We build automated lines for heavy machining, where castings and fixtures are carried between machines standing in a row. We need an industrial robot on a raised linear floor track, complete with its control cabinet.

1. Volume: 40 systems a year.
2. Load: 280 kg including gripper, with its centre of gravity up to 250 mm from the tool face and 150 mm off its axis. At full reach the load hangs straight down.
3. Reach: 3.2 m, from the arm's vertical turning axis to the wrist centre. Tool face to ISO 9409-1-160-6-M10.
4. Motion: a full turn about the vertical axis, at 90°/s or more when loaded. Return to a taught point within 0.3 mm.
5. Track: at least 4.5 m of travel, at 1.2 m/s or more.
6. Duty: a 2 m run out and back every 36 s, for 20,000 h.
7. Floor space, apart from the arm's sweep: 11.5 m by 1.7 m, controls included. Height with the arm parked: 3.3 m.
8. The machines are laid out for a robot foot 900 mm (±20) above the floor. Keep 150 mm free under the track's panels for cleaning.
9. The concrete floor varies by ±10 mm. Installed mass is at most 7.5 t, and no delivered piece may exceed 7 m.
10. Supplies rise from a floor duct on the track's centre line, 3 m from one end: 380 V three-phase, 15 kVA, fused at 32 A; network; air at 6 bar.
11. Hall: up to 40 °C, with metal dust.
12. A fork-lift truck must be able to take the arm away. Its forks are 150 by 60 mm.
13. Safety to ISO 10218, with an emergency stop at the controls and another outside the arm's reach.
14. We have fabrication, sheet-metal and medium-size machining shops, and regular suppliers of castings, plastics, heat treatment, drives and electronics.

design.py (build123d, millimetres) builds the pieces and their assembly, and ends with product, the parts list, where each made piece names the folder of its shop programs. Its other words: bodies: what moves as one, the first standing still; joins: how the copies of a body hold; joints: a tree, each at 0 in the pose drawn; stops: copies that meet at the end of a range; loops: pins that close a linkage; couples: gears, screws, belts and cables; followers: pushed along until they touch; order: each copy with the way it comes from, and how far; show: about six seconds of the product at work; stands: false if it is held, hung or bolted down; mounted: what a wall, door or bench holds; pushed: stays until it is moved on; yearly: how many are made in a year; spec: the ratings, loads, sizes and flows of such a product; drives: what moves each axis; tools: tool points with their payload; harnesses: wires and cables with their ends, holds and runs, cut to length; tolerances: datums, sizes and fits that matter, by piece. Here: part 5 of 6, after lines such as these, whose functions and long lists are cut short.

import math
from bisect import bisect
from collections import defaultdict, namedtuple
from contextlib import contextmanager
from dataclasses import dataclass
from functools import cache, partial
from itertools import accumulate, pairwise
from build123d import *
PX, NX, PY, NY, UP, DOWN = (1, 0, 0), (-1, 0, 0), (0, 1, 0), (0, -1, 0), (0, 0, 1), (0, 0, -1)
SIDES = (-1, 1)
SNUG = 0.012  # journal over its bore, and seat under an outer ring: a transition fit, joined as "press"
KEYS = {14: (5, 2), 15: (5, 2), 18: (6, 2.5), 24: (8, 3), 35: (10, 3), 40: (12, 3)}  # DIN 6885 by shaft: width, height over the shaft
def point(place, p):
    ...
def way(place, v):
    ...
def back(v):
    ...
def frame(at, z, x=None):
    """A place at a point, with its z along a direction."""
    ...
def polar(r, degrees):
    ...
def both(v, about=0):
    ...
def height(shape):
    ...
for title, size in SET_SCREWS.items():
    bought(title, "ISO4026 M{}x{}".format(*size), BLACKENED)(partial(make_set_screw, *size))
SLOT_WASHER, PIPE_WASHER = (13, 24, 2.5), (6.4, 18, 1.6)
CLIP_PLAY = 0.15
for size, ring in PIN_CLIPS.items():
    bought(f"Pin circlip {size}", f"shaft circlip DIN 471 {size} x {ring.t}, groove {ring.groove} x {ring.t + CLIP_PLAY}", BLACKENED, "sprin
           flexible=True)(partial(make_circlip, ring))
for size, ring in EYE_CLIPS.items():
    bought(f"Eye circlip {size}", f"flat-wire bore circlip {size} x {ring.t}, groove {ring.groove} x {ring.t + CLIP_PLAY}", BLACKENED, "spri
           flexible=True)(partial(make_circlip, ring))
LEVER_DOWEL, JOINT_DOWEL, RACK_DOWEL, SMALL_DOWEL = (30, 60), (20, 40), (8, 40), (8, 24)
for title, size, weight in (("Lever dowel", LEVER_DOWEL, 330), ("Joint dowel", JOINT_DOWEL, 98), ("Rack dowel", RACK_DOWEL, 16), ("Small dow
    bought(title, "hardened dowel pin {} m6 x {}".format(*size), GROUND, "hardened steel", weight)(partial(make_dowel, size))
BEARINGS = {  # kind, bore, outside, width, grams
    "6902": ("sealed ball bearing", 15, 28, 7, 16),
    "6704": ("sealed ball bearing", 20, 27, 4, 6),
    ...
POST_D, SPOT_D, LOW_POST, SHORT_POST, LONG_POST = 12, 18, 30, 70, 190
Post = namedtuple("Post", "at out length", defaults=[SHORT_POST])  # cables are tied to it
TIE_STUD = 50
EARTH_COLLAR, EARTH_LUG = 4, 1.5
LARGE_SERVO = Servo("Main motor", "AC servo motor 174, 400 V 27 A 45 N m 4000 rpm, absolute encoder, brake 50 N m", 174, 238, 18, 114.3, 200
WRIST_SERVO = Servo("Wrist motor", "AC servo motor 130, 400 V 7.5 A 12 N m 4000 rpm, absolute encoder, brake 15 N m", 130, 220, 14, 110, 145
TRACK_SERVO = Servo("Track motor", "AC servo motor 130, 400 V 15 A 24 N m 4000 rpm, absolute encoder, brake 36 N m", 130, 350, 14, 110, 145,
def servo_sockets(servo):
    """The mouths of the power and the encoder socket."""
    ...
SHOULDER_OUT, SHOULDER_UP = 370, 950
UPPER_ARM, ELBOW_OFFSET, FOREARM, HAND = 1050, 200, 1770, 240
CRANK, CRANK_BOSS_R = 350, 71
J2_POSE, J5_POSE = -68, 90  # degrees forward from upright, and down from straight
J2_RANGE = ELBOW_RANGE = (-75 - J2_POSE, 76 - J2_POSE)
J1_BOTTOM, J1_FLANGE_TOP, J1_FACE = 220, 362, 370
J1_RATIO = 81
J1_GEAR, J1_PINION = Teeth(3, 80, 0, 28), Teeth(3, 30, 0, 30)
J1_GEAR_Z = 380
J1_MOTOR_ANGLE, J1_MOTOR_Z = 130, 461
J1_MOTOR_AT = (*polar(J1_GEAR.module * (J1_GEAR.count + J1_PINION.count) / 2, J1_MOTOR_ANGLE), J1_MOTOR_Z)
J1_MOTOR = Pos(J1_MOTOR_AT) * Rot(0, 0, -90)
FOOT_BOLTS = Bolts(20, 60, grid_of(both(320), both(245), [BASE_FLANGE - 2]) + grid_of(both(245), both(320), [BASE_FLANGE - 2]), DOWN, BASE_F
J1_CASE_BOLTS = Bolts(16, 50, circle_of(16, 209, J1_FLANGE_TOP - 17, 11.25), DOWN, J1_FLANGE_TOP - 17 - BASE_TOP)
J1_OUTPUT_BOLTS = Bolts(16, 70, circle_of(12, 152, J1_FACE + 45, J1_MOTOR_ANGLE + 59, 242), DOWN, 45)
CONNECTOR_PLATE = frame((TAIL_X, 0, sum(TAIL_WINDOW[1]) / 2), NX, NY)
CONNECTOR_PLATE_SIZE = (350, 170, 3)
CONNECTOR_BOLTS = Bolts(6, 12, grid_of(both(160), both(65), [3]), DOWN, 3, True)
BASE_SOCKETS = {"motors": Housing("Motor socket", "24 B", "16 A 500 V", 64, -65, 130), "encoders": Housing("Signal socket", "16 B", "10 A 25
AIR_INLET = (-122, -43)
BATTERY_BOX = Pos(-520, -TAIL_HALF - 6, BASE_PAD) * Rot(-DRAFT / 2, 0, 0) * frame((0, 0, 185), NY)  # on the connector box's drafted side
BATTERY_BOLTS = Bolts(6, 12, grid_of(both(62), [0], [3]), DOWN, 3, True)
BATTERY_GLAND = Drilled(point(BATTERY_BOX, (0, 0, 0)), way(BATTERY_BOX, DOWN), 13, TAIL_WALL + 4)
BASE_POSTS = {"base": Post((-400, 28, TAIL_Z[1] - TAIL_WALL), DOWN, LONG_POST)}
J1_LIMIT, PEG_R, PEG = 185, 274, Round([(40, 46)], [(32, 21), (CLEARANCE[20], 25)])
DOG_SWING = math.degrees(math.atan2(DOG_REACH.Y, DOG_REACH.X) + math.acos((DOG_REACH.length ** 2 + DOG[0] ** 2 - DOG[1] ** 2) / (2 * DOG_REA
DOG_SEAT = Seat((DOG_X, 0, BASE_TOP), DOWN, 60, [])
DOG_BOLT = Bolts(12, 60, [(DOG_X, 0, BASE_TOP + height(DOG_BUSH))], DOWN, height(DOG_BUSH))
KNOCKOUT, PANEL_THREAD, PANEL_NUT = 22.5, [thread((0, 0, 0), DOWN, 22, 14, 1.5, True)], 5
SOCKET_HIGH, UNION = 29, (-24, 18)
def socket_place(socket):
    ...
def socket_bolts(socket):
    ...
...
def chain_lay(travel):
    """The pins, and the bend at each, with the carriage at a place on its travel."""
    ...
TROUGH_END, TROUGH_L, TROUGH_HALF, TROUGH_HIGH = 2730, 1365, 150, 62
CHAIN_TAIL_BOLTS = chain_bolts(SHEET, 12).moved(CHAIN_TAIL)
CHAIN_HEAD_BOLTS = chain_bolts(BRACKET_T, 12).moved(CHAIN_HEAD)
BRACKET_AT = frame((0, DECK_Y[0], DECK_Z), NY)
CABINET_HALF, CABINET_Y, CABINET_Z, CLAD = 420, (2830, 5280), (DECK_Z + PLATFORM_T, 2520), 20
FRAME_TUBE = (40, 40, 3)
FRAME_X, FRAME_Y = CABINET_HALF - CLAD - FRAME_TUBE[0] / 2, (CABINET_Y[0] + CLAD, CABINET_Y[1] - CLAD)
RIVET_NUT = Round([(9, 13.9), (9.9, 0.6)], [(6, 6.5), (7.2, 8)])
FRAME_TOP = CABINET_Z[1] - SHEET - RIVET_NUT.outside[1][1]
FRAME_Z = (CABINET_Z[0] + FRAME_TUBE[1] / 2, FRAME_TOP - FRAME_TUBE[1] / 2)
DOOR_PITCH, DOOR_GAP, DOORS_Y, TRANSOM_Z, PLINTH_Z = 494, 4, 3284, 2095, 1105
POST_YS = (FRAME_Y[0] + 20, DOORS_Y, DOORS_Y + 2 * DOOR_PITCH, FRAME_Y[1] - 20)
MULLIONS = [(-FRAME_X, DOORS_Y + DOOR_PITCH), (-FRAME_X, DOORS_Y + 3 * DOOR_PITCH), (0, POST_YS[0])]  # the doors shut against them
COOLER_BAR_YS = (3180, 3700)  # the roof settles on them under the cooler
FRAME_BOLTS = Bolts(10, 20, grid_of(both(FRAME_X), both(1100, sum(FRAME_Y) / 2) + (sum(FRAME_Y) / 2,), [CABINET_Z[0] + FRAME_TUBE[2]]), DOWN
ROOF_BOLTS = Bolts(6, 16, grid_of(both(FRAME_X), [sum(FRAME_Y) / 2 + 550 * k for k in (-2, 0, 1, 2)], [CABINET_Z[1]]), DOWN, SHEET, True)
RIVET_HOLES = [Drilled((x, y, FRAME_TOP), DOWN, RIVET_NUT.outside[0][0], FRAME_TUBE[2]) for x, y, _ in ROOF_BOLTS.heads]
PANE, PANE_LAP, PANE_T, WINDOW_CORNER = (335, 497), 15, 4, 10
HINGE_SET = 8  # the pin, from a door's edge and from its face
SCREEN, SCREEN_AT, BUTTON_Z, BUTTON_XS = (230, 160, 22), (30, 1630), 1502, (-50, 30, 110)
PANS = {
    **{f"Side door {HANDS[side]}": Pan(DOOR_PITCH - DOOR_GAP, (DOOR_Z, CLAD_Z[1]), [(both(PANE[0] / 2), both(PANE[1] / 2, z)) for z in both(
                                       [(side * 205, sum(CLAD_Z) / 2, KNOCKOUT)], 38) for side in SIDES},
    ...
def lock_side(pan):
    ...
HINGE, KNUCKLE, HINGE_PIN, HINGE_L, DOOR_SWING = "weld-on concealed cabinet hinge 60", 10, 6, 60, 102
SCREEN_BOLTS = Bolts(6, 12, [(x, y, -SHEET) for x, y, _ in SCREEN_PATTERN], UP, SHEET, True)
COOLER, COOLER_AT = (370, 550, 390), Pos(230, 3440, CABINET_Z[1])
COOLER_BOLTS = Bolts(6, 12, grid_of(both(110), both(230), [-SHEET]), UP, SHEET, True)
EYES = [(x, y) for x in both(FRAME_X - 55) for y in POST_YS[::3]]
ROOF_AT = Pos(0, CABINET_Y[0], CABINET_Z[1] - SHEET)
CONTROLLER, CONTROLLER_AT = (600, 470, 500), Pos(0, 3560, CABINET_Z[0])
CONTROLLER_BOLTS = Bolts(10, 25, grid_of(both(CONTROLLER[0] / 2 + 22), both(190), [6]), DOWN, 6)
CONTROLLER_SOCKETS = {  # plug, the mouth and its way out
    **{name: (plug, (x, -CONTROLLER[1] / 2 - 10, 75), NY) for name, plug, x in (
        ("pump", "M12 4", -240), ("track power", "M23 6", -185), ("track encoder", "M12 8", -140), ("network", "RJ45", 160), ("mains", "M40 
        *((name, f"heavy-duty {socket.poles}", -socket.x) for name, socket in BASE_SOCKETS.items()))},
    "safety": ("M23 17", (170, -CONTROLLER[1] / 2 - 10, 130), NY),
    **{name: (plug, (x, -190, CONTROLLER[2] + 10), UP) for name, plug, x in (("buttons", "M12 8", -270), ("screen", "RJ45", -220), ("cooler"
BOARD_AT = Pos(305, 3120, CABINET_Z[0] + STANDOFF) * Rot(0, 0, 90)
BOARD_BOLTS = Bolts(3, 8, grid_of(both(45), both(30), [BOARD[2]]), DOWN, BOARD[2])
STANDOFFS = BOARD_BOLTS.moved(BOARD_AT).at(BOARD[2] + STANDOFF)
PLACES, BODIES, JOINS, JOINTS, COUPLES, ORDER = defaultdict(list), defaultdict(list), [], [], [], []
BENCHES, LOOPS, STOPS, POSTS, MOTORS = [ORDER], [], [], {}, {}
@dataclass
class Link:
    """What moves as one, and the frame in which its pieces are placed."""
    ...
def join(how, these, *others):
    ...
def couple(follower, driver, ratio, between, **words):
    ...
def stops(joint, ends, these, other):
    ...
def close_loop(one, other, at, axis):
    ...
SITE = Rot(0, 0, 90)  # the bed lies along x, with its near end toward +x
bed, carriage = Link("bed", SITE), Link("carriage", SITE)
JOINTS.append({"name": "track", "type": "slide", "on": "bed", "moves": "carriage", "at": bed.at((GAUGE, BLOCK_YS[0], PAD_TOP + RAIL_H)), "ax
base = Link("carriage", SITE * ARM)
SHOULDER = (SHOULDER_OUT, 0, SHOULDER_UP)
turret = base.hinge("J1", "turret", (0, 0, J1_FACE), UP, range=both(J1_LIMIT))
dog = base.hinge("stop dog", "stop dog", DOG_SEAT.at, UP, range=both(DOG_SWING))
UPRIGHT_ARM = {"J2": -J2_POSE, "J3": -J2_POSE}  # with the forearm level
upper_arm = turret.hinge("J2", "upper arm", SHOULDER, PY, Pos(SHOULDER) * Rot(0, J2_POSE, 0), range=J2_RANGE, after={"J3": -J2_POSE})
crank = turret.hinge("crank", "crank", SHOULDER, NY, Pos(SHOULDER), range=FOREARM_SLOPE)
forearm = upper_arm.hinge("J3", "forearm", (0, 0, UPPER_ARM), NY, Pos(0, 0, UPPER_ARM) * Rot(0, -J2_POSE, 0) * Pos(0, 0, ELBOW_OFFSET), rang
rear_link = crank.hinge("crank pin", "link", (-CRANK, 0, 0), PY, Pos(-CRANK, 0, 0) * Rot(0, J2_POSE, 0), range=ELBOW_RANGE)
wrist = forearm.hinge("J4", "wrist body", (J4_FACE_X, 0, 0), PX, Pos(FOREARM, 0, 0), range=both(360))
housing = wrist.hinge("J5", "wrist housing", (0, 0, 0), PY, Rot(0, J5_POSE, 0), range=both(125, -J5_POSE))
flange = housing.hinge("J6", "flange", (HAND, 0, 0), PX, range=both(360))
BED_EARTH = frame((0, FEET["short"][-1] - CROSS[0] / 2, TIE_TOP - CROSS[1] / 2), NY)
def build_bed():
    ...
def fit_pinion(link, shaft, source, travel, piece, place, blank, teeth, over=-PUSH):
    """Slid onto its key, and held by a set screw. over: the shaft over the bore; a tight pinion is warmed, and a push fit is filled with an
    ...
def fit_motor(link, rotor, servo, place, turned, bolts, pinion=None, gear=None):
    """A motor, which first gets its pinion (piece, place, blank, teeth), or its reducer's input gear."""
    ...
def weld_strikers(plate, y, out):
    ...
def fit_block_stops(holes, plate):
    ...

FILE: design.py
def build_carriage():
    for y in (*BLOCK_YS, *PLATFORM_BLOCK_YS)[::-1]:
        carriage.put("Runner block", [Pos(side * GAUGE, y, PAD_TOP) for side in SIDES], NY, y)
    with carriage.aside("deck", UP, 300):
        carriage.put("Arm seat", SEAT_AT, UP, 0)
        carriage.put("Seat bar", [Pos(0, y, SEAT_Z) for y in SEAT_BAR_YS], UP, 50)
        with carriage.aside("deck plate", UP, 100):
            weld_strikers(carriage.put("Carriage deck", DECK_AT, UP, 0), STRIKER_Y, NY)
            fit_block_stops(BLOCK_STOPS[:4], "Carriage deck-1")
        carriage.screw(SEAT_BOLTS)
        carriage.put("Coupler", COUPLER_AT, DOWN, 50)
        carriage.screw(COUPLER_BOLTS[0])
        carriage.put("Oil nozzle", Pos(*OILER_AT[:2], DECK_Z), DOWN, 20)
    carriage.screw(DECK_BOLTS)
    with carriage.aside("platform", UP, 200):
        weld_strikers(carriage.put("Cabinet platform", PLATFORM_AT, UP, 0), PLATFORM_END + STRIKER[2], PY)
        fit_block_stops(BLOCK_STOPS[4:], "Cabinet platform-1")
    carriage.screw(PLATFORM_BOLTS, COUPLER_BOLTS[1])
    pinion, rotor = carriage.spindle("track pinion", TRACK_UNIT), carriage.spindle("track rotor", TRACK_MOTOR)
    with carriage.aside("track drive", UP, 200):
        carriage.put("Drive plate", DRIVE_AT, UP, 0)
        output, sleeve = pinion.has("Track gearbox output", TRACK_UNIT), rotor.has("Track gearbox input", TRACK_UNIT)
        carriage.fit([*carriage.has("Track gearbox case", TRACK_UNIT), *output, *sleeve], UP, 150)
        carriage.screw_round(TRACK_BOX_BOLTS.moved(TRACK_UNIT), TRACK_UNIT.position)
        fit_pinion(pinion, output, DOWN, 70, "Track pinion", Pos(DRIVE_X, DRIVE_Y, TRACK_PINION_Z), TRACK_PINION_BLANK, TRACK_PINION, SNUG)
    carriage.put("Slot washer", [DRIVE_AT * Pos(p) for p in DRIVE_BOLTS.at(SLOT_WASHER[2])], UP, 20)
    carriage.screw(DRIVE_BOLTS.moved(DRIVE_AT))
    fit_motor(carriage, rotor, TRACK_SERVO, TRACK_MOTOR, -90, TRACK_MOTOR_BOLTS)  # its keyed shaft slides into the gearbox's sleeve
    # The pinion rolls over all six lengths of rack; the one on which it stands is named
    couple(pinion, "track", 360 / (RACK_PITCH * TRACK_PINION.count), ["Track pinion-1", "Rack-2"])
    couple(rotor, pinion.name, TRACK_RATIO, [*sleeve, *output], unit=True)
    carriage.put("Limit switch", [Pos(x, y, SWITCH_Z) for x, y in SWITCHES], UP, 100)
    carriage.put("Switch nut", [Pos(x, y, DECK_TOP) for x, y in SWITCHES], UP, 30)
    valves = carriage.put("Metering valve", [Pos(p) for p in OIL_POINTS], UP, 20)
    for k in (0, -1):
        join("press", carriage.put("Port plug", Pos(OIL_POINTS[k]) * frame((0, PORT_SOCKET[1] - VALVE_PORT[0], VALVE_PORT[1]), NY), NY, 20), valves[k])
    carriage.posts(OIL_POSTS)
    carriage.fit([*carriage.has("Oil pump", PUMP_AT), *carriage.has("Oil tank", PUMP_AT)], UP, 100)
    carriage.screw(PUMP_BOLTS.moved(PUMP_AT))
    carriage.posts(DECK_POSTS)
    with carriage.aside("chain bracket", NY, 100):
        join("weld", carriage.put("Chain bracket", BRACKET_AT, UP, 0), carriage.put("Bracket back", BRACKET_AT, PY, 30))
    carriage.screw(BRACKET_BOLTS)
    for end in ENDS:
        bed.put("End plate", end * END_PLATE_AT, way(end, NY), 100)
        bed.screw(END_BOLTS.moved(end))
        bed.put("Buffer", [end * frame(p, PY) for p in BUFFER_BOLTS.at(BUFFER_BOLTS.grip)], UP, 150)
        bed.screw(BUFFER_BOLTS.moved(end))
    join("weld", bed.put("Mounting stud", [STATION_AT * Pos(x, 0, -EARTH_COLLAR) for x in STATION_STUDS], PY, 20), "End plate-2")
    bed.put("Stop station", STATION_AT, PY, 40)
    bed.put("Mounting nut", [STATION_AT * Pos(x, 0, 4) for x in STATION_STUDS], PY, 20)


def build_chain():
    carriage.put("Chain end", CHAIN_HEAD, NY, 200)
    carriage.screw(CHAIN_HEAD_BOLTS)
    link = Link("carriage", SITE * CHAIN_HEAD)
    for k, bend in enumerate(chain_lay(0)[1], 1):
        link = link.hinge(f"chain {k}", f"chain {k}", (0, -CHAIN_PITCH, 0), PX, Pos(0, -CHAIN_PITCH, 0) * Rot(bend, 0, 0), range=[end - bend for end in CHAIN_SWING], limp=True)
        ORDER.append({"put": link.has("Chain link"), "in_place": "opened"})  # its side plates spring over the last link's pins
    ORDER.append({"put": bed.has("Chain end", CHAIN_TAIL), "in_place": "opened"})
    bed.screw(CHAIN_TAIL_BOLTS)
    close_loop(link, bed, (0, -CHAIN_PITCH, 0), PX)


def build_base():
    with base.aside("base", UP, 400):
        base.put("Base", Location(), UP, 0)
        base.put("Battery box", BATTERY_BOX, way(BATTERY_BOX, UP), 40)
        base.screw(BATTERY_BOLTS.moved(BATTERY_BOX))
        base.posts(BASE_POSTS)
        dog.put("Stop dog", Pos(DOG_SEAT.at), UP, 40)
        base.put("Dog bush", Pos(DOG_SEAT.at), UP, 40)
        base.screw(DOG_BOLT)
        stops("stop dog", both(DOG_SWING), ["Stop dog-1"] * 2, "Base-1")
        with base.aside("connector plate", NX, 50):
            base.put("Connector plate", CONNECTOR_PLATE, NX, 0)
            for socket in BASE_SOCKETS.values():
                base.put(socket.name, CONNECTOR_PLATE * socket_place(socket), NX, 30)
                base.screw(socket_bolts(socket).moved(CONNECTOR_PLATE * socket_place(socket)))
            base.put("Air inlet", CONNECTOR_PLATE * Pos(*AIR_INLET, CONNECTOR_PLATE_SIZE[2]), NX, 40)
            base.put("Panel nut", CONNECTOR_PLATE * Pos(*AIR_INLET, -PANEL_NUT), PX, 40)
        base.screw(CONNECTOR_BOLTS.moved(CONNECTOR_PLATE))
    base.screw(FOOT_BOLTS)
    sleeve, rotor = turret.spindle("J1 sleeve", Pos(0, 0, J1_FACE)), turret.spindle("J1 rotor", J1_MOTOR)
    base.fit([*base.has("J1 reducer case"), *turret.has("J1 reducer output"), *sleeve.has("J1 reducer input")], UP, 200)
    base.screw(J1_CASE_BOLTS)
    join("press", sleeve.put("J1 gear", Pos(0, 0, J1_GEAR_Z), UP, 60), "J1 reducer input-1")
    with turret.aside("turret", UP, 300):
        turret.put("Turret", Location(), UP, 0)
        join("press", turret.put("J1 seal", Pos(0, 0, J1_SEAL_Z), DOWN, 70), "Turret-1")
        turret.put("Stop peg", PEG_AT, DOWN, 20)
        turret.screw(PEG_BOLT, sunk=PEG.inside[0][1])
        stops("J2", J2_RANGE, turret.bumpers(TURRET_BUMPERS), "Upper arm-1")
    turret.screw(J1_OUTPUT_BOLTS)
    turret.put("Cable pipe", PIPE_AT, UP, 240)
    turret.put("Pipe washer", [PIPE_AT * Pos(p) for p in PIPE_BOLTS.heads], UP, 20)
    turret.screw(PIPE_BOLTS.moved(PIPE_AT * Pos(0, 0, PIPE_WASHER[2])))
    turret.grease(J1_PORTS[2:])
    turret.posts(TURRET_POSTS)
    # The pinion rolls from +x, where a gap faces the gear's first tooth, round to the motor's place
    turned = J1_MOTOR_ANGLE * (1 + J1_GEAR.count / J1_PINION.count) + 180 / J1_PINION.count
    pinion = "J1 pinion", Pos(*J1_MOTOR_AT[:2], J1_GEAR_Z) * Rot(0, 0, turned), J1_PINION_BLANK, J1_PINION
    fit_motor(turret, rotor, LARGE_SERVO, J1_MOTOR, turned + 90, J1_MOTOR_BOLTS, pinion)
    couple(sleeve, "J1", J1_RATIO - 1, ["J1 reducer input-1", "J1 reducer output-1"], unit=True)
    couple(rotor, sleeve.name, -J1_GEAR.count / J1_PINION.count, ["J1 pinion-1", "J1 gear-1"])
    for place in POCKET_PLACES:
        turret.put("Fork pocket", place, way(place, PX), 50)
        turret.screw(POCKET_BOLTS.moved(place))


def build_shoulder():
    with upper_arm.aside("upper arm", way(Rot(0, -J2_POSE, 0), UP), 600):
        upper_arm.put("Upper arm", Location(), UP, 0)
        upper_arm.posts(ARM_POSTS)
        upper_arm.bearing("25025", crank, along_y(CRANK_HUB[1]), PY, 40, "Upper arm-1", "Crank-1")
        upper_arm.grease([ARM_GREASE])
        stops("J3", ELBOW_RANGE, upper_arm.bumpers(ARM_BUMPERS), "Link-1")
        crank.put("Crank shim", along_y(RING_FACE), PY, 20)
        crank.put("Crank", Location(), PY, 150)
    for axis, unit, link in zip(("J2", "J3"), SHOULDER_UNITS, (upper_arm, crank)):
        out, driven, rotor = way(unit, UP), Link(link.name, turret.place), turret.spindle(f"{axis} rotor", unit * MAIN_MOTOR)
        turned = turret.place.inverse() * link.place * Pos(back(SHOULDER)) * unit
        output, gear = driven.has("Shoulder reducer output", turned), rotor.has("Shoulder reducer input", unit)
        turret.fit([*turret.has("Shoulder reducer case", unit), *output], out, 200)
        driven.screw(MAIN_OUTPUT_BOLTS.moved(turned))
        turret.put("Shoulder O-ring", unit * Pos(0, 0, MAIN_LENGTH - 1.55), out, 40)
        turret.put("Shoulder plate", unit * MOTOR_PLATE_AT, out, 60)
        turret.screw(MAIN_CASE_BOLTS.moved(unit))
        turret.grease(MOTOR_PLATE_PORTS, unit * MOTOR_PLATE_AT)
        turret.put("Adapter ring", unit * ADAPTER_AT, out, 30)
        fit_motor(turret, rotor, LARGE_SERVO, unit * MAIN_MOTOR, 0, MAIN_MOTOR_BOLTS.moved(unit), gear=gear)
        couple(rotor, "crank" if link is crank else axis, -MAIN_RATIO, [*gear, *output], unit=True)


j4_shaft = forearm.spindle("J4 shaft", along_x(J4_BEARING_X))
j5_shaft, j6_shaft = wrist.spindle("J5 shaft", along_x(BODY_X)), wrist.spindle("J6 shaft", along_x(CASE_X))
j5_side, j6_side = wrist.spindle("J5 side shaft", along_x(BODY_X, OFFSET)), wrist.spindle("J6 side shaft", along_x(BODY_X, OFFSET))
j5_cross = wrist.spindle("J5 cross shaft", along_y(OFFSET))
j6_sleeve, j6_input = housing.spindle("J6 sleeve", along_y(0)), housing.spindle("J6 input", J6_UNIT)


def pin_gear(link, piece, place, hub, z, shaft, source, travel):
    gear = join("press", link.put(piece, place, source, travel), shaft)
    link.pins(place, hub, z, gear)
    return gear


def fit_bevel(link, piece, bevel, place, shaft):
    gear = join("press", link.put(piece, place, way(place, DOWN), 40), shaft)
    if bevel.bore not in KEYS:
        link.pins(place, bevel.hub, bevel.mounting - BEVEL_PIN, gear)

def build_wrist_body():
    wrist.put("Wrist body", Location(), UP, 0)
    sleeve = Link(j6_sleeve.name, wrist.place)
    with wrist.aside("trunnion", PY, 220):
        wrist.put("Trunnion", TRUNNION_AT, UP, 0)
        with sleeve.aside("bevel sleeve", NY, 150):
            tube = sleeve.put("Bevel sleeve", along_y(SLEEVE_Y), UP, 0)
            for k in range(2):
                sleeve.put("Needle cage", along_y(SLEEVE_Y + SLEEVE_LIP + k * NEEDLE_CAGE[2]), PY, 100)
            for apex, source in ((0, NY), (OFFSET, PY)):
                pin_gear(sleeve, "J6 bevel gear", frame((0, apex, 0), NY), J6_BEVEL_WHEEL.hub, J6_BEVEL_WHEEL.mounting - BEVEL_PIN, tube, source, 40)
        wrist.put("Sleeve washer", along_y(J5_FACE + SOCKET_DEEP), NY, 50)
    wrist.screw(TRUNNION_BOLTS.moved(TRUNNION_AT))
    join("press", wrist.put("J5 seal", frame((0, BOX_Y[0] + SEAL_SEAT.steps[0][1], 0), NY), NY, 120), "Wrist body-1")
    toward_rear, spindle_at = frame((0, OFFSET, 0), NX), along_x(J6_SIDE_X, OFFSET)
    with wrist.aside("side shafts", NX, 260):
        quill = j5_side.put("J5 side shaft", along_x(J5_SIDE_X, OFFSET), UP, 0)
        for x, source in zip(SIDE_BEARING_XS, (NX, PX)):
            wrist.bearing("6007", j5_side, along_x(x, OFFSET), source, 130, "Wrist body-1", quill)
        fit_bevel(j5_side, "J5 bevel pinion", J5_BEVEL_PINION, toward_rear, quill)
        join("press", j5_side.put("Needle cup", along_x(J5_SIDE_X + height(J5_QUILL) - NEEDLE_CUP[2], OFFSET), PX, 30), quill)
        with wrist.aside("J6 side shaft", PX, 280):
            spindle = j6_side.put("J6 side shaft", spindle_at, UP, 0)
            j6_side.key(spindle_at, J6_SPINDLE_KEYS[1], spindle)
            fit_bevel(j6_side, "J6 bevel pinion", J6_BEVEL_PINION, toward_rear, spindle)
        j5_side.bearing("6902", j6_side, along_x(J5_SIDE_X, OFFSET), NX, 40, quill, spindle)
        pin_gear(j5_side, "J5 side gear", along_x(J5_SIDE_X - J5_SIDE.teeth.start, OFFSET), J5_SIDE.hub, J5_SIDE.pin, quill, NX, 60)
        wrist.put("Bearing retainer", along_x(BODY_X - RETAINER.outside[0][1], OFFSET), PY, 80)
        j6_side.put("Gear spacer", along_x(J6_SIDE_X + height(J6_SIDE.blank), OFFSET), NX, 30)
        j6_side.key(spindle_at, J6_SPINDLE_KEYS[0], spindle)
        join("press", j6_side.put("J6 side gear", spindle_at, NX, 30), spindle)
    j5_centre_x = J5_SIDE_X - J5_CENTRE.teeth.start
    for link, piece, x, number, at, source, seat in ((j5_shaft, "J5 centre gear", j5_centre_x, "6806", BODY_X, PX, "Wrist body-1"),
                                                     (j6_shaft, "J6 centre gear", J6_CENTRE_X, "6810", CASE_X, NX, "Wrist gear case-1")):
        with wrist.aside(piece, NX, 60):
            wrist.bearing(number, link, along_x(at), source, 30, seat, link.put(piece, along_x(x), UP, 0))
            if link is j5_shaft:
                link.put("Gear washer", along_x(x + J5_CENTRE.blank.outside[0][1] - GEAR_WASHER[2]), NX, 30)
    wrist.put("Wrist gear case", GEAR_CASE_AT, NX, 80)
    wrist.grease(GEAR_CASE_PORTS[2:], GEAR_CASE_AT)
    forearm.fit([*forearm.has("J4 reducer case", J4_UNIT), *wrist.has("J4 reducer output", along_x(CASE_X - J4_LENGTH)), *j4_shaft.has("J4 reducer input", J4_UNIT)], NX, 60)
    wrist.screw_round(WRIST_BOLTS)


def build_hand():
    with housing.aside("wrist housing", NY, 150):
        casting = housing.put("Wrist housing", Location(), UP, 0)
        join("press", housing.put("Seal race", along_y(HUB_END - HUB_SEAT.steps[0][1]), PY, 20), casting)
        housing.put("Wrist plug", frame(WRIST_PORT.at, DOWN) * Pos(0, 0, -1), DOWN, 20)
    join("press", wrist.put("Carrier hub", CARRIER_HUB_AT, NY, 80), "Trunnion-1")
    wrist.screw(HUB_BOLTS.moved(TRUNNION_AT))
    gear = j5_cross.has("J5 reducer input", J5_UNIT)
    wrist.fit([*housing.has("J5 reducer case", J5_UNIT), *wrist.has("J5 reducer carrier", J5_UNIT), *gear], NY, 100)
    wrist.screw(CARRIER_BOLTS.moved(J5_UNIT))
    housing.screw(J5_CASE_BOLTS.moved(J5_UNIT))
    with wrist.aside("J5 cross shaft", PY, 260):
        shaft = join("press", j5_cross.put("J5 cross shaft", along_y(J5_INPUT_END), UP, 0), gear)
        wrist.bearing("6005", j5_cross, along_y(J5_FACE + height(TRUNNION) - BEARINGS["6005"][3]), PY, 60, "Trunnion-1", shaft)
        for each in J5_CROSS_KEYS:
            j5_cross.key(along_y(J5_INPUT_END), each, shaft)
        join("press", j5_cross.put("J5 bevel gear", along_y(OFFSET), PY, 40), shaft)
    j5_cross.put("Thrust washer", along_y(J5_WHEEL_BACK), PY, 30)
    for link, piece, place, ports, bolts in ((wrist, "Bevel box cover", BOX_COVER_AT, BOX_COVER_PORTS, BOX_COVER_BOLTS),
                                             (housing, "J5 cover", J5_COVER_AT, J5_COVER_PORTS, J5_COVER_BOLTS)):
        link.put(piece, place, way(place, UP), 50)
        link.screw(bolts.moved(place))
        link.grease(ports, place)
    with housing.aside("J6 reducer", PX, 120):
        housing.fit([*housing.has("J6 reducer case", J6_UNIT), *flange.has("J6 reducer output", J6_UNIT)], UP, 0)
        with housing.aside("J6 input shaft", NX, 60):  # it comes loose with the reducer, and stands on the anvil for its pinion
            fit_bevel(j6_input, "J6 bevel pinion", J6_BEVEL_PINION, along_x(0), j6_input.put("J6 reducer input", J6_UNIT, UP, 0))
    housing.screw(J6_CASE_BOLTS.moved(J6_UNIT))
    flange.put("Tool flange", FLANGE_AT, PX, 30)
    flange.screw(FLANGE_BOLTS.moved(FLANGE_AT))


def fit_steadies(axis, link, bar):
    """Each gets its tyre, and is slid over the spline onto retaining compound."""
    number, outer = STEADIES[axis][0], Link({"J6": j4_shaft, "J5": j6_shaft}[axis].name, forearm.place)
    for x in STEADY_XS:
        outer.bearing(number, link, along_x(x), PX, FOREARM - x, [], bar, "glue")
        tyre = outer.put(f"Steady tyre {number}", along_x(x), PX, FOREARM - x)
        join("press", tyre, f"{outer.name}-1", f"Bearing {number} outer ring-{STEADY_XS.index(x) + 1}")


def build_forearm():
    build_wrist_body()
    build_hand()
    forearm.put("Forearm extension", EXTENSION_AT, NX, 60)
    forearm.screw_round(J4_CASE_BOLTS)
    with forearm.aside("forearm casting", NX, 60):
        forearm.put("Forearm", Location(), UP, 0)
        # The levers are screwed on over two mandrels, one through the four elbow bores and one through both eyes; the dowel holes are then finished together
        for place in LEVERS:
            lever = forearm.put("Elbow lever", place, way(place, UP), 30)
            forearm.screw(LEVER_BOLTS.moved(place))
            join("press", forearm.put("Lever dowel", place * Pos(LEVER_DOWEL_X, 0, LEVER_T - LEVER_DOWEL[1]), way(place, UP), 60), lever, "Forearm-1")
        forearm.put("Centring ring", along_x(MID_FLANGE_X - 8), PX, 30)
        forearm.posts(FOREARM_POSTS)
        forearm.put("Tool outlet", OUTLET_AT, PY, 20)
        forearm.screw(OUTLET_BOLTS.moved(OUTLET_AT))
    forearm.screw_round(MID_BOLTS)
    for axis, link, shaft, gear in (("J4", j4_shaft, J4_SHAFT, J4_WHEEL), ("J6", j6_shaft, J6_SHAFT, J6_WHEEL), ("J5", j5_shaft, J5_SHAFT, J5_WHEEL)):
        holder, number, x, source, seat = {"J4": (forearm, "6915", J4_BEARING_X, PX, "Forearm-1"), "J6": (j4_shaft, "6810", WRIST_DRIVES["J4"][1], PX, "J4 gear-1"),
                                           "J5": (forearm, "6806", GEARBOX_FACE - BEARINGS["6806"][3], NX, "Gearbox lid-1")}[axis]
        link = Link(link.name, forearm.place)
        with forearm.aside(link.name, NX, FOREARM):
            bar = link.put(link.name, along_x(shaft.x0), UP, 0)
            join("weld", link.put(f"{axis} spline", along_x(shaft.x0 + tube_length(shaft) - SPLINE_SPIGOT), PX, 30), bar)
            hub = pin_gear(link, f"{axis} gear", along_x(WRIST_DRIVES[axis][1] - gear.teeth.start), gear.hub, gear.pin, bar, NX, 70)
            holder.bearing(number, link, along_x(x), source, FOREARM, seat, hub)
            if axis == "J5":
                link.put("Thrust washer", along_x(shaft.x0 + height(gear.blank)), PX, FOREARM)
            if axis in STEADIES:
                fit_steadies(axis, link, bar)
    join("press", forearm.put("Small dowel", [GEARBOX_LID * Pos(*at, GEARBOX_LID_T - 10) for at in LID_DOWELS], NX, 30), "Forearm-1")
    forearm.put("Gearbox lid", GEARBOX_LID, NX, 40)
    forearm.screw(GEARBOX_BOLTS.moved(GEARBOX_LID))
    forearm.grease(LID_PORTS, GEARBOX_LID)
    for (axis, place), bolts in zip(WRIST_MOTORS.items(), WRIST_MOTOR_BOLTS):
        pinion = along_x(PINION_X) * Pos(*polar(REAR_CENTRES, WRIST_DRIVES[axis][0])) * Rot(0, 0, 180 / REAR_PINION.count)
        rotor = forearm.spindle(f"{axis} rotor", pinion)
        fit_motor(forearm, rotor, WRIST_SERVO, place, 180 - 180 / REAR_PINION.count, bolts, (f"{axis} pinion", pinion, *rear_pinion(axis)))
        couple(rotor, f"{axis} shaft", -REAR_WHEEL.count / REAR_PINION.count, [f"{axis} pinion-1", f"{axis} gear-1"])
    # Each train is given as following its own axis. The J5 and J6 motors also make up for the turn of J4,
    # and the J6 motor for that of J5, which a couple with one drive can't say
    couple(j4_shaft, "J4", J4_RATIO, ["J4 reducer input-1", "J4 reducer output-1"], unit=True)
    couple(j5_cross, "J5", -J5_RATIO, ["J5 reducer input-1", "J5 reducer case-1"], unit=True)
    couple(j5_side, j5_cross.name, J5_BEVEL_WHEEL.count / J5_BEVEL_PINION.count, ["J5 bevel pinion-1", "J5 bevel gear-1"])
    couple(j5_shaft, j5_side.name, -OFFSET_GEAR.count / CENTRE_GEAR.count, ["J5 centre gear-1", "J5 side gear-1"])
    couple(j6_input, "J6", J6_RATIO, ["J6 reducer input-1", "J6 reducer output-1"], unit=True)
    couple(j6_sleeve, j6_input.name, J6_BEVEL_PINION.count / J6_BEVEL_WHEEL.count, ["J6 bevel gear-1", "J6 bevel pinion-2"])
    couple(j6_side, j6_sleeve.name, -J6_BEVEL_WHEEL.count / J6_BEVEL_PINION.count, ["J6 bevel pinion-1", "J6 bevel gear-2"])
    couple(j6_shaft, j6_side.name, -OFFSET_GEAR.count / CENTRE_GEAR.count, ["J6 centre gear-1", "J6 side gear-1"])


LEVER_COPIES = ["Elbow lever-1", "Elbow lever-2"]


def build_elbow():
    with forearm.aside("forearm", UP, 400):
        build_forearm()
    pin = join("press", forearm.put("Elbow pin", frame((0, -height(ELBOW_PIN) / 2, -ELBOW_OFFSET), PY), NY, 350), "Forearm-1", LEVER_COPIES)
    for side, cap in zip(SIDES, ELBOW_CAPS):
        forearm.put("Elbow spacer", frame((0, side * (LUG_OUT + LEVER_T), -ELBOW_OFFSET), (0, side, 0)), (0, side, 0), 80)
        join("press", upper_arm.put("Elbow seal", frame((0, side * (ELBOW_GAP + 2), UPPER_ARM), (0, side, 0)), (0, side, 0), 80), "Upper arm-1")
        upper_arm.bearing("33212", forearm, frame((0, side * ELBOW_SHOULDER, UPPER_ARM), (0, side, 0)), (0, side, 0), 70, "Upper arm-1", pin)
        upper_arm.put("Elbow shim", cap * Pos(0, 0, -ELBOW_SHIM[2]), (0, side, 0), 30)
        upper_arm.put("Elbow cap", cap, (0, side, 0), 30)
        upper_arm.screw(ELBOW_CAP_BOLTS.moved(cap))
        upper_arm.grease([ELBOW_PORT], cap)
    with rear_link.aside("link", NX, 200):
        rear_link.put("Link", Location(), UP, 0)
        for (name, (number, _, z)), link, spacer, sides in zip(LINK_ENDS.items(), (crank, forearm), ("Crank spacer", "Lever spacer"), ([1], SIDES)):
            half = BEARINGS[number][3] / 2
            rear_link.bearing(number, link, frame((0, -half, z), PY), PY, 60, "Link-1", f"{name}-1")
            rear_link.put(f"Eye circlip {BEARINGS[number][2]}", frame((0, half + CLIP_PLAY, z), PY), PY, 20)
            for side in sides:
                Link(link.name, rear_link.place).put(spacer, frame((0, side * half, z), (0, side, 0)), (0, side, 0), 30)
    for name, link, z, end, seat in (("Crank pin", crank, 0, CRANK_PIN_FLOOR, "Crank-1"), ("Link pin", forearm, -ELBOW_OFFSET, LUG_OUT + LEVER_T, LEVER_COPIES)):
        across, grip = PIN_SIZES[name]
        place = Pos(-CRANK, 0, z) * along_y(end - grip - PIN_HEAD[1])
        join("press", link.put(name, place, NY, height(LINK_PINS[name])), seat)
        link.put(f"Pin circlip {across}", place * Pos(0, 0, PIN_GROOVES[name].start), PY, 50)
    close_loop(rear_link, forearm, (0, 0, UPPER_ARM), PY)


def wall(side, along, name):
    """The place of a pan on the cabinet's left (-1), right (1), "front" or "rear"."""
    at, turned = {-1: ((CLAD - CABINET_HALF, along), 90), 1: ((CABINET_HALF - CLAD, along), -90), "front": ((along, FRAME_Y[0]), 180), "rear": ((along, FRAME_Y[1]), 0)}[side]
    return name, Pos(*at, PANS[name].zs[0]) * Rot(0, 0, turned)


def on_pan(pan, x, z):
    name, place = pan
    return place * frame((x, CLAD, z - PANS[name].zs[0]), PY)


BAY_Y = (FRAME_Y[0] + DOORS_Y) / 2
CONTROL_PANEL, CABLE_PLINTH = wall(-1, BAY_Y, "Control panel"), wall("front", 0, "Cable plinth")
WALLS = [CONTROL_PANEL, CABLE_PLINTH, wall(1, sum(FRAME_Y) / 2, "Side wall"), wall("rear", 0, "Rear wall"), wall(-1, DOORS_Y + 2 * DOOR_PITCH, "Side plinth"),
         wall("front", -(PANS["Front panel"].width + DOOR_GAP) / 2, "Front panel")]
DOORS = {**{f"side door {k + 1}": wall(-1, DOORS_Y + (k + 0.5) * DOOR_PITCH, f"Side door {HANDS[(-1) ** k]}") for k in range(4)},
         "side hatch": wall(-1, BAY_Y, "Side hatch"), "front hatch": wall("front", 0, "Front hatch"),
         "front door": wall("front", (PANS["Front door"].width + DOOR_GAP) / 2, "Front door")}
CABINET_EARTH = frame((FRAME_X, DOORS_Y + FRAME_TUBE[0] / 2, 1560), PY)


def nearest(posts, place):
    return posts[min(posts, key=lambda p: math.dist(p, point(place, (0, 0, 0))[:2]))]


def weld_cabinet():
    """The tubes are MAG welded, and the walls stitched to them. Gives the posts by their places."""
    posts = {}

    def stand(places, source):
        posts.update(zip(places, carriage.put("Cabinet post", [Pos(*p, FRAME_Z[0] + FRAME_TUBE[1] / 2) for p in places], source, 50)))
        return [posts[p] for p in places]

    for side in SIDES:
        x = side * FRAME_X
        sill = carriage.put("Cabinet sill", frame((x, FRAME_Y[0], FRAME_Z[0]), PY), (side, 0, 0), 50)
        row = join("weld", stand([(x, y) for y in POST_YS] + [p for p in MULLIONS if p[0] == x], (side, 0, 0)), sill)
        head = join("weld", carriage.put("Cabinet head", frame((x, FRAME_Y[0], FRAME_Z[1]), PY), UP, 50), row)
        join("crimp", carriage.put("Rivet nut", [Pos(h.at) * Pos(0, 0, -RIVET_NUT.outside[0][1]) for h in RIVET_HOLES if h.at[0] == x], UP, 20), head)
        if side < 0:
            low, high = (carriage.put("Cabinet crossbar", [frame((x + FRAME_TUBE[0] / 2, y, z), PX) for y in ys], PX, 50)
                         for z, ys in zip(FRAME_Z, (POST_YS[::3], POST_YS[::3] + COOLER_BAR_YS)))
        join("weld", low, sill)
        join("weld", high, head)
    join("weld", stand(MULLIONS[-1:], NY), low[0], high[0])
    stud = Post((FRAME_TUBE[0] / 2 - FRAME_X, DOORS_Y, 1650), PX, TIE_STUD)
    POSTS["post"] = carriage, stud, *join("weld", carriage.put("Tie stud", frame(stud.at, PX), PX, 20), posts[-FRAME_X, DOORS_Y])
    carriage.earth(CABINET_EARTH, posts[FRAME_X, DOORS_Y])
    for name, place in WALLS:
        join("weld", carriage.put(name, place, way(place, PY), 50), [nearest(posts, place * Pos(x, 0, 0)) for x in both(PANS[name].width / 2)])
    for x, y in EYES:
        join("weld", carriage.put("Lifting eye", frame((x, y + GUSSET_T / 2, FRAME_TOP), NY), UP, 30), high[y > POST_YS[0]])
    return posts


def hang_door(title, name, place, posts):
    """A door on two hinges, with its windows and the lock whose tongue turns behind a post."""
    pan, side = PANS[name], lock_side(PANS[name])
    pins = [place * frame((side * (HINGE_SET - pan.width / 2), CLAD - HINGE_SET, z), (0, 0, side), (side, 0, 0)) for z in (110, pan.zs[1] - pan.zs[0] - 110)]
    clear = {f"{title} lock": 90, **(UPRIGHT_ARM if name == "Front hatch" else {})}
    door = carriage.hinge(title, title, point(pins[0], (0, 0, 0)), way(pins[0], UP), range=(0, DOOR_SWING), after=clear, holds_by="hand")
    fixed, moving = join("weld", carriage.has("Hinge frame leaf", *pins), nearest(posts, pins[0])), door.has("Hinge door leaf", *pins)
    for leaves in zip(fixed, moving):
        carriage.fit(list(leaves), way(place, PY), 30)
    sheet, = join("weld", door.put(name, place, way(place, PY), 50), moving)
    for _, zs in pan.windows:
        join("glue", door.put("Window", on_pan((name, place), 0, sum(zs) / 2) * Pos(0, 0, -SHEET - PANE_T), way(place, NY), 60), sheet)
    at = on_pan((name, place), *pan.holes[0][:2]) * Rot(0, 0, 90 - 90 * side)
    handle = door.hinge(f"{title} lock", f"{title} lock", point(at, (0, 0, 0)), way(at, (0, 0, side)), range=(0, 90))
    JOINTS[-1]["holds_by"] = door.fit([*door.has("Door lock", at), *handle.has("Lock handle", at)], way(at, UP), 70)
    door.put("Panel nut", at * Pos(0, 0, -SHEET - PANEL_NUT), way(at, DOWN), 70)
    handle.put(f"Lock tongue {pan.tongue}", at, way(at, DOWN), 10)
    handle.then(way(at, (-pan.tongue, 0, 0)))
    STOPS.extend({"joint": title, "at": angle, "between": [sheet, other]} for angle, other in ((0, nearest(posts, at)), (DOOR_SWING, fixed[0])))


def build_cabinet():
    carriage.put("Controller", CONTROLLER_AT, UP, 100)
    carriage.screw(CONTROLLER_BOLTS.moved(CONTROLLER_AT))
    carriage.put("Standoff", [Pos(p) for p in STANDOFFS], UP, 20)
    carriage.put("Junction board", BOARD_AT, UP, 50)
    carriage.screw(BOARD_BOLTS.moved(BOARD_AT))
    with carriage.aside("cabinet", UP, 600):
        posts = weld_cabinet()
        for title, door in DOORS.items():
            hang_door(title, *door, posts)
        carriage.put("Cable grommet", on_pan(CABLE_PLINTH, 0, sum(PANS["Cable plinth"].windows[0][1]) / 2) * Pos(0, 0, -SHEET / 2), NY, 20)
        for x, piece in zip(BUTTON_XS, ("Emergency stop", "Push button", "Push button")):
            carriage.put(piece, on_pan(CONTROL_PANEL, x, BUTTON_Z), NX, 60)
            carriage.put("Panel nut", on_pan(CONTROL_PANEL, x, BUTTON_Z) * Pos(0, 0, -SHEET - PANEL_NUT), PX, 50)
        carriage.put("Touch screen", on_pan(CONTROL_PANEL, *SCREEN_AT), NX, 40)
        carriage.screw(SCREEN_BOLTS.moved(on_pan(CONTROL_PANEL, *SCREEN_AT)))
        carriage.then((120, 0, 0))
    for side in SIDES:
        carriage.screw(FRAME_BOLTS.only(lambda x, y, z: x * side > 0), sunk=FRAME_TUBE[1])
        carriage.then((-side * FRAME_TUBE[0], 0, 0))
    with carriage.aside("roof", UP, 100):
        carriage.put("Cabinet roof", ROOF_AT, UP, 0)
        carriage.put("Roof cooler", COOLER_AT, UP, 50)
        carriage.screw(COOLER_BOLTS.moved(COOLER_AT))
    carriage.screw(ROOF_BOLTS)


def fit_covers():
    for end in ENDS:
        bed.put("End skirt", end * frame((0, SKIRT_START + SHEET, SKIRT_Z), NY), way(end, NY), 100)
        bed.screw(END_SKIRT_BOLTS.moved(end))
    for side in SIDES:
        out = (side, 0, 0)
        for name, bays in SKIRTS.items():
            for y0, y1 in (SEAMS[k:k + 2] for k in bays):
                bed.put(name, frame((side * (BED_HALF + SHEET / 2) - SHEET / 2, y0, SKIRT_Z), PX), out, 150)
                cover = "Rail cover short" if y1 - y0 == PANELS["short"] else "Rail cover long"
                bed.put(cover, frame((side * BED_HALF, (y0 + y1) / 2, SEAM_Z), (0, -side, 0), out), out, 150)
        bed.screw(side_bolts(skirt_screws, side), side_bolts(cover_screws, side))


for stage in (build_bed, build_carriage, build_chain, build_base, build_shoulder, build_elbow, build_cabinet, fit_covers):
    stage()


# ================================================================ WIRING
# Mains 3 x 380 V, 23 A, from a feeder fused at 32 A, and the cell's network come through the chain to the controller's main switch and
# breaker. Bed and cabinet have earth leads of their own, and each motor an earth core. The controller also feeds the cooler (1.6 A).
# Its seven amplifiers drive the motors (J1 to J3 27 A, shared by two cables each; track 15 A, wrist 7.5 A) and switch their 24 V brakes (1.3 A).
# Each encoder has 5 V, 0.3 A, a serial pair and 6 V: the arm's from the battery on the base, the track's from the controller's.
# The stop button on the cabinet opens both channels of the safety unit, whose contactors cut the amplifiers; so do the stop, the guard
# interlock and the pendant's enabling switch at the stop station, whose cable comes through the chain and also carries the pendant's 24 V
# and serial pair. The feeder's lockable isolator stands outside the guard.
# 24 V goes to the oil pump (0.9 A), to the tool outlet (2 A) and, fused on the junction board, to the three track switches.
# The tool's air, 6 bar, comes through chain, base and arm.

HARNESSES = []
COLOURS = ("brown", "blue", "black", "white", "grey", "pink", "red", "violet", "orange", "yellow", "green", "white-brown", "white-blue", "white-black", "white-red", "white-green")
ENCODER_CORES, BATTERY_CORES = [("+5V", 0.3), ("0V", 0.3), ("SD+", 0.02), ("SD-", 0.02)], [("BAT+", 0.01, "grey"), ("BAT-", 0.01, "pink")]
TOOL_CORES = [("24V", 2), ("0V", 2), *((f"{kind}{k}", 0.2) for kind in ("IN", "OUT") for k in (1, 2, 3))]
SAFETY_CORES = [*((f"{loop}{channel}{leg}", 0.1) for loop in ("EXT_STOP", "GUARD", "ENABLE") for channel in (1, 2) for leg in "AB"), ("PENDANT_24V", 0.6), ("PENDANT_0V", 0.6),
                ("PENDANT_D+", 0.02), ("PENDANT_D-", 0.02)]
PHASES, EARTH = [("L1", 1, "brown"), ("L2", 1, "black"), ("L3", 1, "grey")], ("PE", 0, "green-yellow")
SWITCH_NETS = ("NEAR", "HOME", "FAR")

NO_PIN, NC_PIN = "4", "2"  # IEC 60947-5-2; the limits use the NC output, so a broken lead or blown fuse stops the track
MOTOR_CORES = {LARGE_SERVO: (2, 2.5, 10.5, 27), WRIST_SERVO: (1, 1, 9, 7.5), TRACK_SERVO: (1, 2.5, 10.5, 15)}  # cables, mm2, across, amps


class Harness:
    def __init__(self, name, **words):
        self.entry = {"name": name, "ends": {}, "holds": {}, "runs": [], "cables": [], **words}
        self.pins = defaultdict(int)
        HARNESSES.append(self.entry)

    def end(self, name, link, on, by, at, out, exit=None, **words):
        angled = {"exit": link.way(exit)} if exit else {}
        self.entry["ends"][name] = {"on": on, "by": by, "at": link.at(at), "out": link.way(out), **angled, **words}

    def tie(self, name, bundle, side, along, under=18, early=False):
        """A tie round a post, so far under its top, and the bundle that passes it on one side; early: it goes on with the post."""
        link, post, copy = POSTS[name]
        at = Vector(post.at) + Vector(post.out) * (post.length - under) + Vector(side).normalized() * ((POST_D + bundle) / 2 + 0.5)
        self.entry["holds"][name] = {"tie": copy, "at": link.at(at), "along": link.way(Vector(along).normalized()), **({"after": copy} if early else {})}

    def breakout(self, name, link, at, along):
        self.entry["holds"][name] = {"at": link.at(at), "along": link.way(Vector(along).normalized())}

    def run(self, *via, **words):
        self.entry["runs"].append({"via": list(via), **words})

    def cable(self, kind, d, start, finish, cores=(), label=""):
        """Cores (net, amps) or (net, amps, colour) take the next free pins at both ends."""
        rows = []
        for (net, amps, *colour), usual in zip(cores, COLOURS):
            for end in (start, finish):
                self.pins[end] += 1
            rows.append([f"{label}{net}", str(self.pins[start]), str(self.pins[finish]), *(colour or [usual]), amps])
        self.entry["cables"].append({"kind": kind, "d": d, "from": start, "to": finish, **({"cores": rows} if rows else {})})

    def motor(self, axis, power, signal, exits):
        """The cables of a motor, from two ends of this harness to its angled plugs. Twin cores share a contact at the motor."""
        link, servo, place, copy = MOTORS[axis]
        for end, piece, plug, at, exit in zip(("power", "encoder"), ("stator", "encoder"), (f"M{servo.plug} 6", "M12 8"), servo_sockets(servo), exits):
            self.end(f"{axis} {end}", link, f"{servo.name} {piece}-{copy}", plug, point(place, at), way(place, NY), exit, keyed=f"{axis} sleeve and length")
        count, size, d, amps = MOTOR_CORES[servo]
        phases = [(net, amps / count, colour) for net, (_, _, colour) in zip("UVW", PHASES)] + [EARTH]
        for cores in ([*phases, ("BK+", 1.3, "red 0.5 mm2"), ("BK-", 1.3, "white 0.5 mm2")], phases)[:count]:
            self.pins[f"{axis} power"] = 0
            self.cable(f"{len(cores)}x{size} screened robot cable 600 V", d, power, f"{axis} power", cores, f"{axis}_")
        cores = [(f"{axis}_{net}", amps) for net, amps in ENCODER_CORES] + [(f"track_{net}" if axis == "track" else net, *rest) for net, *rest in BATTERY_CORES]
        self.cable("6x0.25 screened twisted-pair robot cable", 6, signal, f"{axis} encoder", cores)


AXES = ("J1", "J2", "J3", "J4", "J5", "J6")


def wire_battery(arm):
    """The battery box has a pair of leads for each encoder; they share its contacts behind the signal socket."""
    arm.end("battery", base, "Battery box-1", "lead", point(BATTERY_BOX, (0, 0, -2 * BATTERY_GLAND.depth)), way(BATTERY_BOX, DOWN))
    arm.run("battery", 275, "base", cover="sleeve")
    cores = [core for cable in arm.entry["cables"] for core in cable.get("cores", ()) if core[0].startswith("BAT")]
    arm.entry["wires"] = [[net, f"battery.{k}", f"encoders.{pin}", f"0.25 mm2 {colour}", amps] for k, (net, pin, _, colour, amps) in enumerate(cores, 1)]


def wire_arm():
    arm = Harness("Arm", after="Pin circlip 50-1")
    for name, socket in BASE_SOCKETS.items():
        arm.end(name, base, "Connector plate-1", f"heavy-duty {socket.poles}", point(CONNECTOR_PLATE, (socket.x, 0, -7)), PX, drawn=f"{socket.name}-1",
                amps=int(socket.insert.split()[0]), fitted_in_place=True)
        arm.run(name, 290, "base", cover="ties")
    arm.end("air", base, "Air inlet-1", "fitting", point(CONNECTOR_PLATE, (*AIR_INLET, UNION[0] + CONNECTOR_PLATE_SIZE[2])), PX, after="Air inlet-1")
    arm.run("air", 320, "base")
    arm.tie("base", 43, NY, PX, 50, early=True)
    hollow = lambda x, y: [base.at(p) for p in ((-170, y, 105 - x), (x - 30, y, 170 - x / 2), (x, y, 270), (x, y, 420))]
    arm.tie("J1", 20, PY, (-1, 0, 0.3), 42)
    arm.run("base", 975, *hollow(-24, 0), "J1")
    arm.motor("J1", "motors", "encoders", (NY, NY))
    arm.run("J1", 250, turret.at((-262, -20, 625)), "J1 power")
    arm.run("J1", 280, turret.at((-250, -10, 650)), "J1 encoder")
    for axis, side in (("J2", -1), ("J3", 1)):
        arm.tie(axis, 20, PX, (0.25, side, 0.1), 40)
        arm.breakout(f"{axis} fork", turret, (SHOULDER_OUT - 45, side * 362, 778), (1, side, 0.6))
        arm.run("base", 975, *hollow(4, side * 24), turret.at((25, side * 80, 525)), axis)
        arm.run(axis, 430, turret.at((115, side * 285, 580)), turret.at((200, side * 345, 700)), f"{axis} fork", cover="sleeve")
        arm.motor(axis, "motors", "encoders", ((0, -side, 0), NX))
        arm.run(f"{axis} fork", 160, f"{axis} power")
        arm.run(f"{axis} fork", 265, turret.at((SHOULDER_OUT - 60, side * 520, 825)), f"{axis} encoder")
    arm.tie("turret", 26, PY, (0.25, 0, 1), 10)
    arm.tie("root", 27, PX, (0, 0.15, 1), 26, early=True)
    arm.tie("arm", 27, NX, UP, 22)
    arm.tie("forearm", 26, (0, -1, -1), NX, 26)
    arm.run("base", 905, *hollow(20, -4), "turret", 650, turret.at((240, -72, 830)), turret.at((350, -72, 970)), "root")
    arm.run("root", 740, upper_arm.at((88, 130, 600)), "arm", cover="ties")
    arm.run("arm", 480, upper_arm.at((80, 240, 1000)), "forearm")
    for axis, exits, power, encoder in (("J4", (PX, PY), (395, -260, 55, -85), (475, -340, 50, -85)), ("J5", (PX, PY), (450, -215, 20, -88), (540, -330, 50, -110)),
                                        ("J6", (PX, PY), (270, -230, 170, -112), (345, -350, 205, -105))):
        arm.motor(axis, "motors", "encoders", exits)
        for end, (length, *past) in (("power", power), ("encoder", encoder)):
            arm.run("forearm", length, forearm.at(past), f"{axis} {end}")
    for name, by, x, length in (("tool signals", "M12 8", -14, 410), ("tool air", "fitting", 14, 320)):
        arm.end(name, forearm, "Tool outlet-1", by, point(OUTLET_AT, (x, OUTLET[1] / 2, OUTLET[2] / 2)), DOWN, keyed="length")
        arm.run("forearm", length, forearm.at((-190, 235, -150)), name)
    arm.cable("8x0.34 screened robot cable", 7, "encoders", "tool signals", TOOL_CORES, "TOOL_")
    arm.cable("PU hose 8x5", 8, "air", "tool air")
    wire_battery(arm)


def from_controller(title, *sockets, after="@cabinet"):
    harness = Harness(title, after=after)
    for name in sockets:
        plug, mouth, out = CONTROLLER_SOCKETS[name]
        harness.end(f"{name} socket", carriage, "Controller-1", plug, point(CONTROLLER_AT, mouth), out, keyed="coding pins")
    return harness


def wire_supply():
    supply = from_controller("Supply", "mains", "network", "safety")
    supply.entry["ends"]["floor duct"] = {"by": "open", "at": bed.at((0, TROUGH_END + 260, 0)), "out": UP}
    for name, copy, place, y in (("fixed end", "Chain end-2", CHAIN_TAIL, 12 - CHAIN_PITCH), ("moving end", "Chain end-1", CHAIN_HEAD, -12)):
        supply.entry["holds"][name] = {"tie": copy, "at": point(SITE * place, (0, y, COMB_Z - 13.5)), "along": bed.way(NY)}
    for name in ("deck front", "deck middle", "deck rear"):
        supply.tie(name, 26, NX, PY)
    supply.run("floor duct", 990, bed.at((0, TROUGH_END + 220, 690)), "fixed end", cover="conduit 29")
    supply.run("fixed end", (CHAIN_LINKS + 2) * CHAIN_PITCH - 24, *(bed.at((0, y, CHAIN_MID_Z + z)) for y, z in chain_lay(0)[0][::-2]), "moving end", chain=True)
    supply.run("moving end", 710, carriage.at((110, 1270, 1130)), carriage.at((330, 1360, 1060)), "deck front", 405, "deck middle", 725, "deck rear", cover="ties")
    for name, kind, d, length, cores in (("mains", "4x6 chain cable 600 V", 15, 585, [*PHASES, EARTH]), ("network", "Cat6 chain cable", 7, 660, [])):
        supply.run("deck rear", length, f"{name} socket")
        supply.cable(kind, d, "floor duct", f"{name} socket", [(net, 23 * amps, colour) for net, amps, colour in cores])
    supply.end("air", base, "Air inlet-1", "fitting", point(CONNECTOR_PLATE, (*AIR_INLET, UNION[1] + CONNECTOR_PLATE_SIZE[2])), NX)
    supply.run("deck middle", 730, carriage.at((300, 2400, 1045)), carriage.at((200, 2470, 1045)), "air")
    supply.cable("PU hose 8x5", 8, "floor duct", "air")
    supply.end("station", bed, "Stop station-1", "M23 17", point(STATION_AT, (12, STATION[1] / 2, STATION[2] / 2)), DOWN, NY)
    studs = [name for name in POSTS if name.startswith("bed ")]
    for name in studs:
        supply.tie(name, 11, PX, PY, 30)
    supply.run("fixed end", 700, studs[0], *(via for a, b in pairwise(studs) for via in (POSTS[b][1].at[1] - POSTS[a][1].at[1] + 3, b)), 325, "station")
    supply.run("deck rear", 615, "safety socket")
    supply.cable("16x0.34 screened twisted-pair chain cable", 11, "station", "safety socket", SAFETY_CORES)


def wire_oil():
    """One hose from each valve to the next; the pump feeds the line both ways."""
    def port(k, way_on):
        (x, y, z), sign = OIL_POINTS[k], way_on * (1 if OIL_POINTS[k][0] < 0 else -1)
        return f"Metering valve-{k + 1}", (x, y + sign * VALVE_PORT[0], z + VALVE_PORT[1]), (0, sign, 0)

    hoses = [(port(k, 1), port(k + 1, -1)) for k in range(len(OIL_POINTS) - 1)]
    hoses[1:2] = [(end, ("Oil pump-1", point(PUMP_AT, (-25, 50 * side, 20)), (0, side, 0))) for end, side in zip(hoses[1], SIDES)]
    ties = {5: [("oil left 1", NX, PY), ("oil left 2", NX, PY)], 6: [("oil left 3", PY, PX), ("oil right 3", PY, PX)], 7: [("oil right 2", PX, NY), ("oil right 1", PX, NY)]}
    beside_plate = DRIVE_X - DRIVE_PLATE[0] / 2 - 14
    detours = {3: [(beside_plate + 35, DRIVE_Y + 150), (beside_plate, DRIVE_Y + 105)], 8: [(GAUGE, DECK_Y[1])]}
    for k, ends in enumerate(hoses, 1):
        oil = Harness(f"Oil line {k}", after="Oil pump-1")
        for name, (copy, at, out) in zip(("in", "out"), ends):
            oil.end(name, carriage, copy, "fitting", at, out)
        for name, side, along in ties.get(k, ()):
            oil.tie(name, 4, side, along, LOW_POST - VALVE_PORT[1])
        stations = {"in": oil.entry["ends"]["in"], **oil.entry["holds"], "out": oil.entry["ends"]["out"]}
        past = [carriage.at((x, y, DECK_TOP + VALVE_PORT[1])) for x, y in detours.get(k, ())]
        for a, b in pairwise(stations):
            spans = [Vector(q) - Vector(p) for p, q in pairwise([stations[a]["at"], *past, stations[b]["at"]])]
            oil.run(a, math.ceil(1.002 * sum(span.length for span in spans) + 0.15 * min(abs(spans[0].X), abs(spans[0].Y))), *past, b)
        oil.cable("PA hose 4x2.5", 4, "in", "out")


def wire_carriage():
    for name, socket in BASE_SOCKETS.items():
        kind, d, count = {"motors": ("16x2.5 screened cable 600 V", 19, 3), "encoders": ("32x0.34 screened twisted-pair cable", 15, 1)}[name]
        lead = from_controller(f"Arm {name}", name)
        lead.end("base", base, f"{socket.name}-1", f"heavy-duty {socket.poles}", point(CONNECTOR_PLATE * socket_place(socket), (0, 0, SOCKET_HIGH)), NX)
        lead.tie(name, 40 if count > 1 else d, (socket.x, 0, 0), PY)
        lead.run("base", 290, name, 575, f"{name} socket")
        cores = [[net, pin, pin, colour, amps] for cable in HARNESSES[0]["cables"] if cable["from"] == name
                 for net, pin, _, colour, amps in cable["cores"] if not net.startswith("BAT")]
        for k in range(count):  # a motor cable takes one main axis and one of the wrist
            lead.cable(kind, d, f"{name} socket", "base")
            lead.entry["cables"][k]["cores"] = [core for core in cores if count == 1 or core[0].startswith(AXES[k::count])]
    drive = from_controller("Track drive", "track power", "track encoder")
    drive.motor("track", "track power socket", "track encoder socket", (DOWN, PY))
    drive.tie("track", 16, NX, PY)
    drive.breakout("fork", carriage, (DRIVE_X + 135, DRIVE_Y + 20, 1400), DOWN)
    drive.run("track", 490, carriage.at((DRIVE_X + 160, DRIVE_Y + 60, 1130)), "fork", cover="sleeve")
    for name, up, back_in in (("track power", 165, 555), ("track encoder", 260, 580)):
        drive.run("fork", up, name)
        drive.run("track", back_in, f"{name} socket")
    pump = from_controller("Oil pump", "pump")
    pump.end("motor", carriage, "Oil pump-1", "M12 4", point(PUMP_AT, (40, -22, 45)), PX)
    pump.tie("pump", 6, NX, PY)
    pump.run("motor", 540, carriage.at((DRIVE_X + 125, DRIVE_Y - 40, 1035)), "pump", 590, "pump socket")
    pump.cable("2x0.5 cable", 5, "pump socket", "motor", [("PUMP+", 0.9), ("PUMP-", 0.9)])


def wire_cabinet():
    switches = Harness("Track switches", after="@cabinet")
    switches.tie("switches", 10, PX, PY)
    for k, ((x, y), signal, near, far) in enumerate(zip(SWITCHES, SWITCH_NETS, (220, 180, 150), (415, 435, 460)), 1):
        switches.end(f"switch {k}", carriage, f"Limit switch-{k}", "M8 4", (x, y, SWITCH_Z + SWITCH_L), UP, NX, keyed="length")
        switches.entry["ends"][f"input {k}"] = {"board": "Junction board-1", "ref": f"J{k + 1}", "keyed": "length"}
        switches.run(f"switch {k}", near, "switches", far, f"input {k}")
        switches.entry["cables"].append({"kind": "3x0.25 cable", "d": 4.5, "from": f"input {k}", "to": f"switch {k}",
                                         "cores": [["+24VF", "1", "1", "brown", 0.03], ["GND", "2", "3", "blue", 0.03], [signal, "3", NO_PIN if signal == "HOME" else NC_PIN, "black", 0.01]]})
    signals = from_controller("Switch signals", "switches", after="Junction board-1")
    signals.entry["ends"]["board"] = {"board": "Junction board-1", "ref": "J1"}
    signals.run("board", 165, "switches socket")
    signals.cable("5x0.25 cable", 5, "switches socket", "board", [("+24V", 0.1), ("GND", 0.1), *((net, 0.01) for net in SWITCH_NETS)])
    panel = from_controller("Control panel", "buttons", "screen")
    panel.tie("post", 13, DOWN, PY)
    contacts = {"Emergency stop-1": ("STOP1A", "STOP1B", "STOP2A", "STOP2B"), "Push button-1": ("START_A", "START_B"), "Push button-2": ("RESET_A", "RESET_B")}
    for x, length, (copy, nets) in zip(BUTTON_XS, (340, 265, 200), contacts.items()):
        panel.end(copy, carriage, copy, "ferrule", point(on_pan(CONTROL_PANEL, x, BUTTON_Z), (0, 0, -45)), PX, pitch=4, row=carriage.way(PY))
        panel.run(copy, length, "post")
        panel.cable(f"{len(nets)}x0.5 cable", 5, "buttons socket", copy, [(net, 0.1) for net in nets])
    panel.end("screen", carriage, "Touch screen-1", "RJ45", point(on_pan(CONTROL_PANEL, *SCREEN_AT), (0, 0, -12)), PX)
    panel.run("screen", 230, "post", 230, "screen socket")
    panel.run("post", 180, "buttons socket")
    panel.cable("Cat6 cable", 6, "screen socket", "screen")
    cooler = from_controller("Cooler", "cooler")
    cooler.end("cooler", carriage, "Roof cooler-1", "M17 4", point(COOLER_AT, (50, -140, 0)), DOWN)
    for name, z in (("low", 1750), ("high", 2150)):
        cooler.entry["holds"][name] = {"tie": "Cabinet post-8", "at": carriage.at((FRAME_X - FRAME_TUBE[0] / 2 - 4.5, DOORS_Y, z)), "along": UP}
    cooler.run("cooler socket", 275, "low", 402, "high", 380, "cooler")
    cooler.cable("4x1.5 cable 600 V", 8, "cooler socket", "cooler", [(net, 1.6 * amps, colour) for net, amps, colour in (*PHASES, EARTH)])


def wire_earth():
    """The runner blocks are no earth path, so the bed has a lead of its own; the cabinet's goes to the controller's earth terminal."""
    for k, (title, link, place, source, length) in enumerate((
            ("Bed earth", bed, BED_EARTH, {"by": "open", "at": bed.at((0, FEET["short"][-1] - 100, 0)), "out": UP}, 350),
            ("Cabinet earth", carriage, CABINET_EARTH, {"on": "Controller-1", "by": "screw", "at": point(SITE * CONTROLLER_AT, (280, -130, CONTROLLER[2])), "out": UP}, 215)), 1):
        lead = Harness(title, after="@cabinet", wires=[["PE", "source.1", "stud.1", "10 mm2 green-yellow"]])
        lead.entry["ends"]["source"] = source
        lead.end("stud", link, f"Earth stud-{k}", "ring M8", point(place, (0, 0, EARTH_COLLAR)), DOWN if link is bed else NX, row=link.way(way(place, UP)))
        lead.run("source", length, "stud")


for stage in (wire_arm, wire_supply, wire_carriage, wire_oil, wire_cabinet, wire_earth):
    stage()
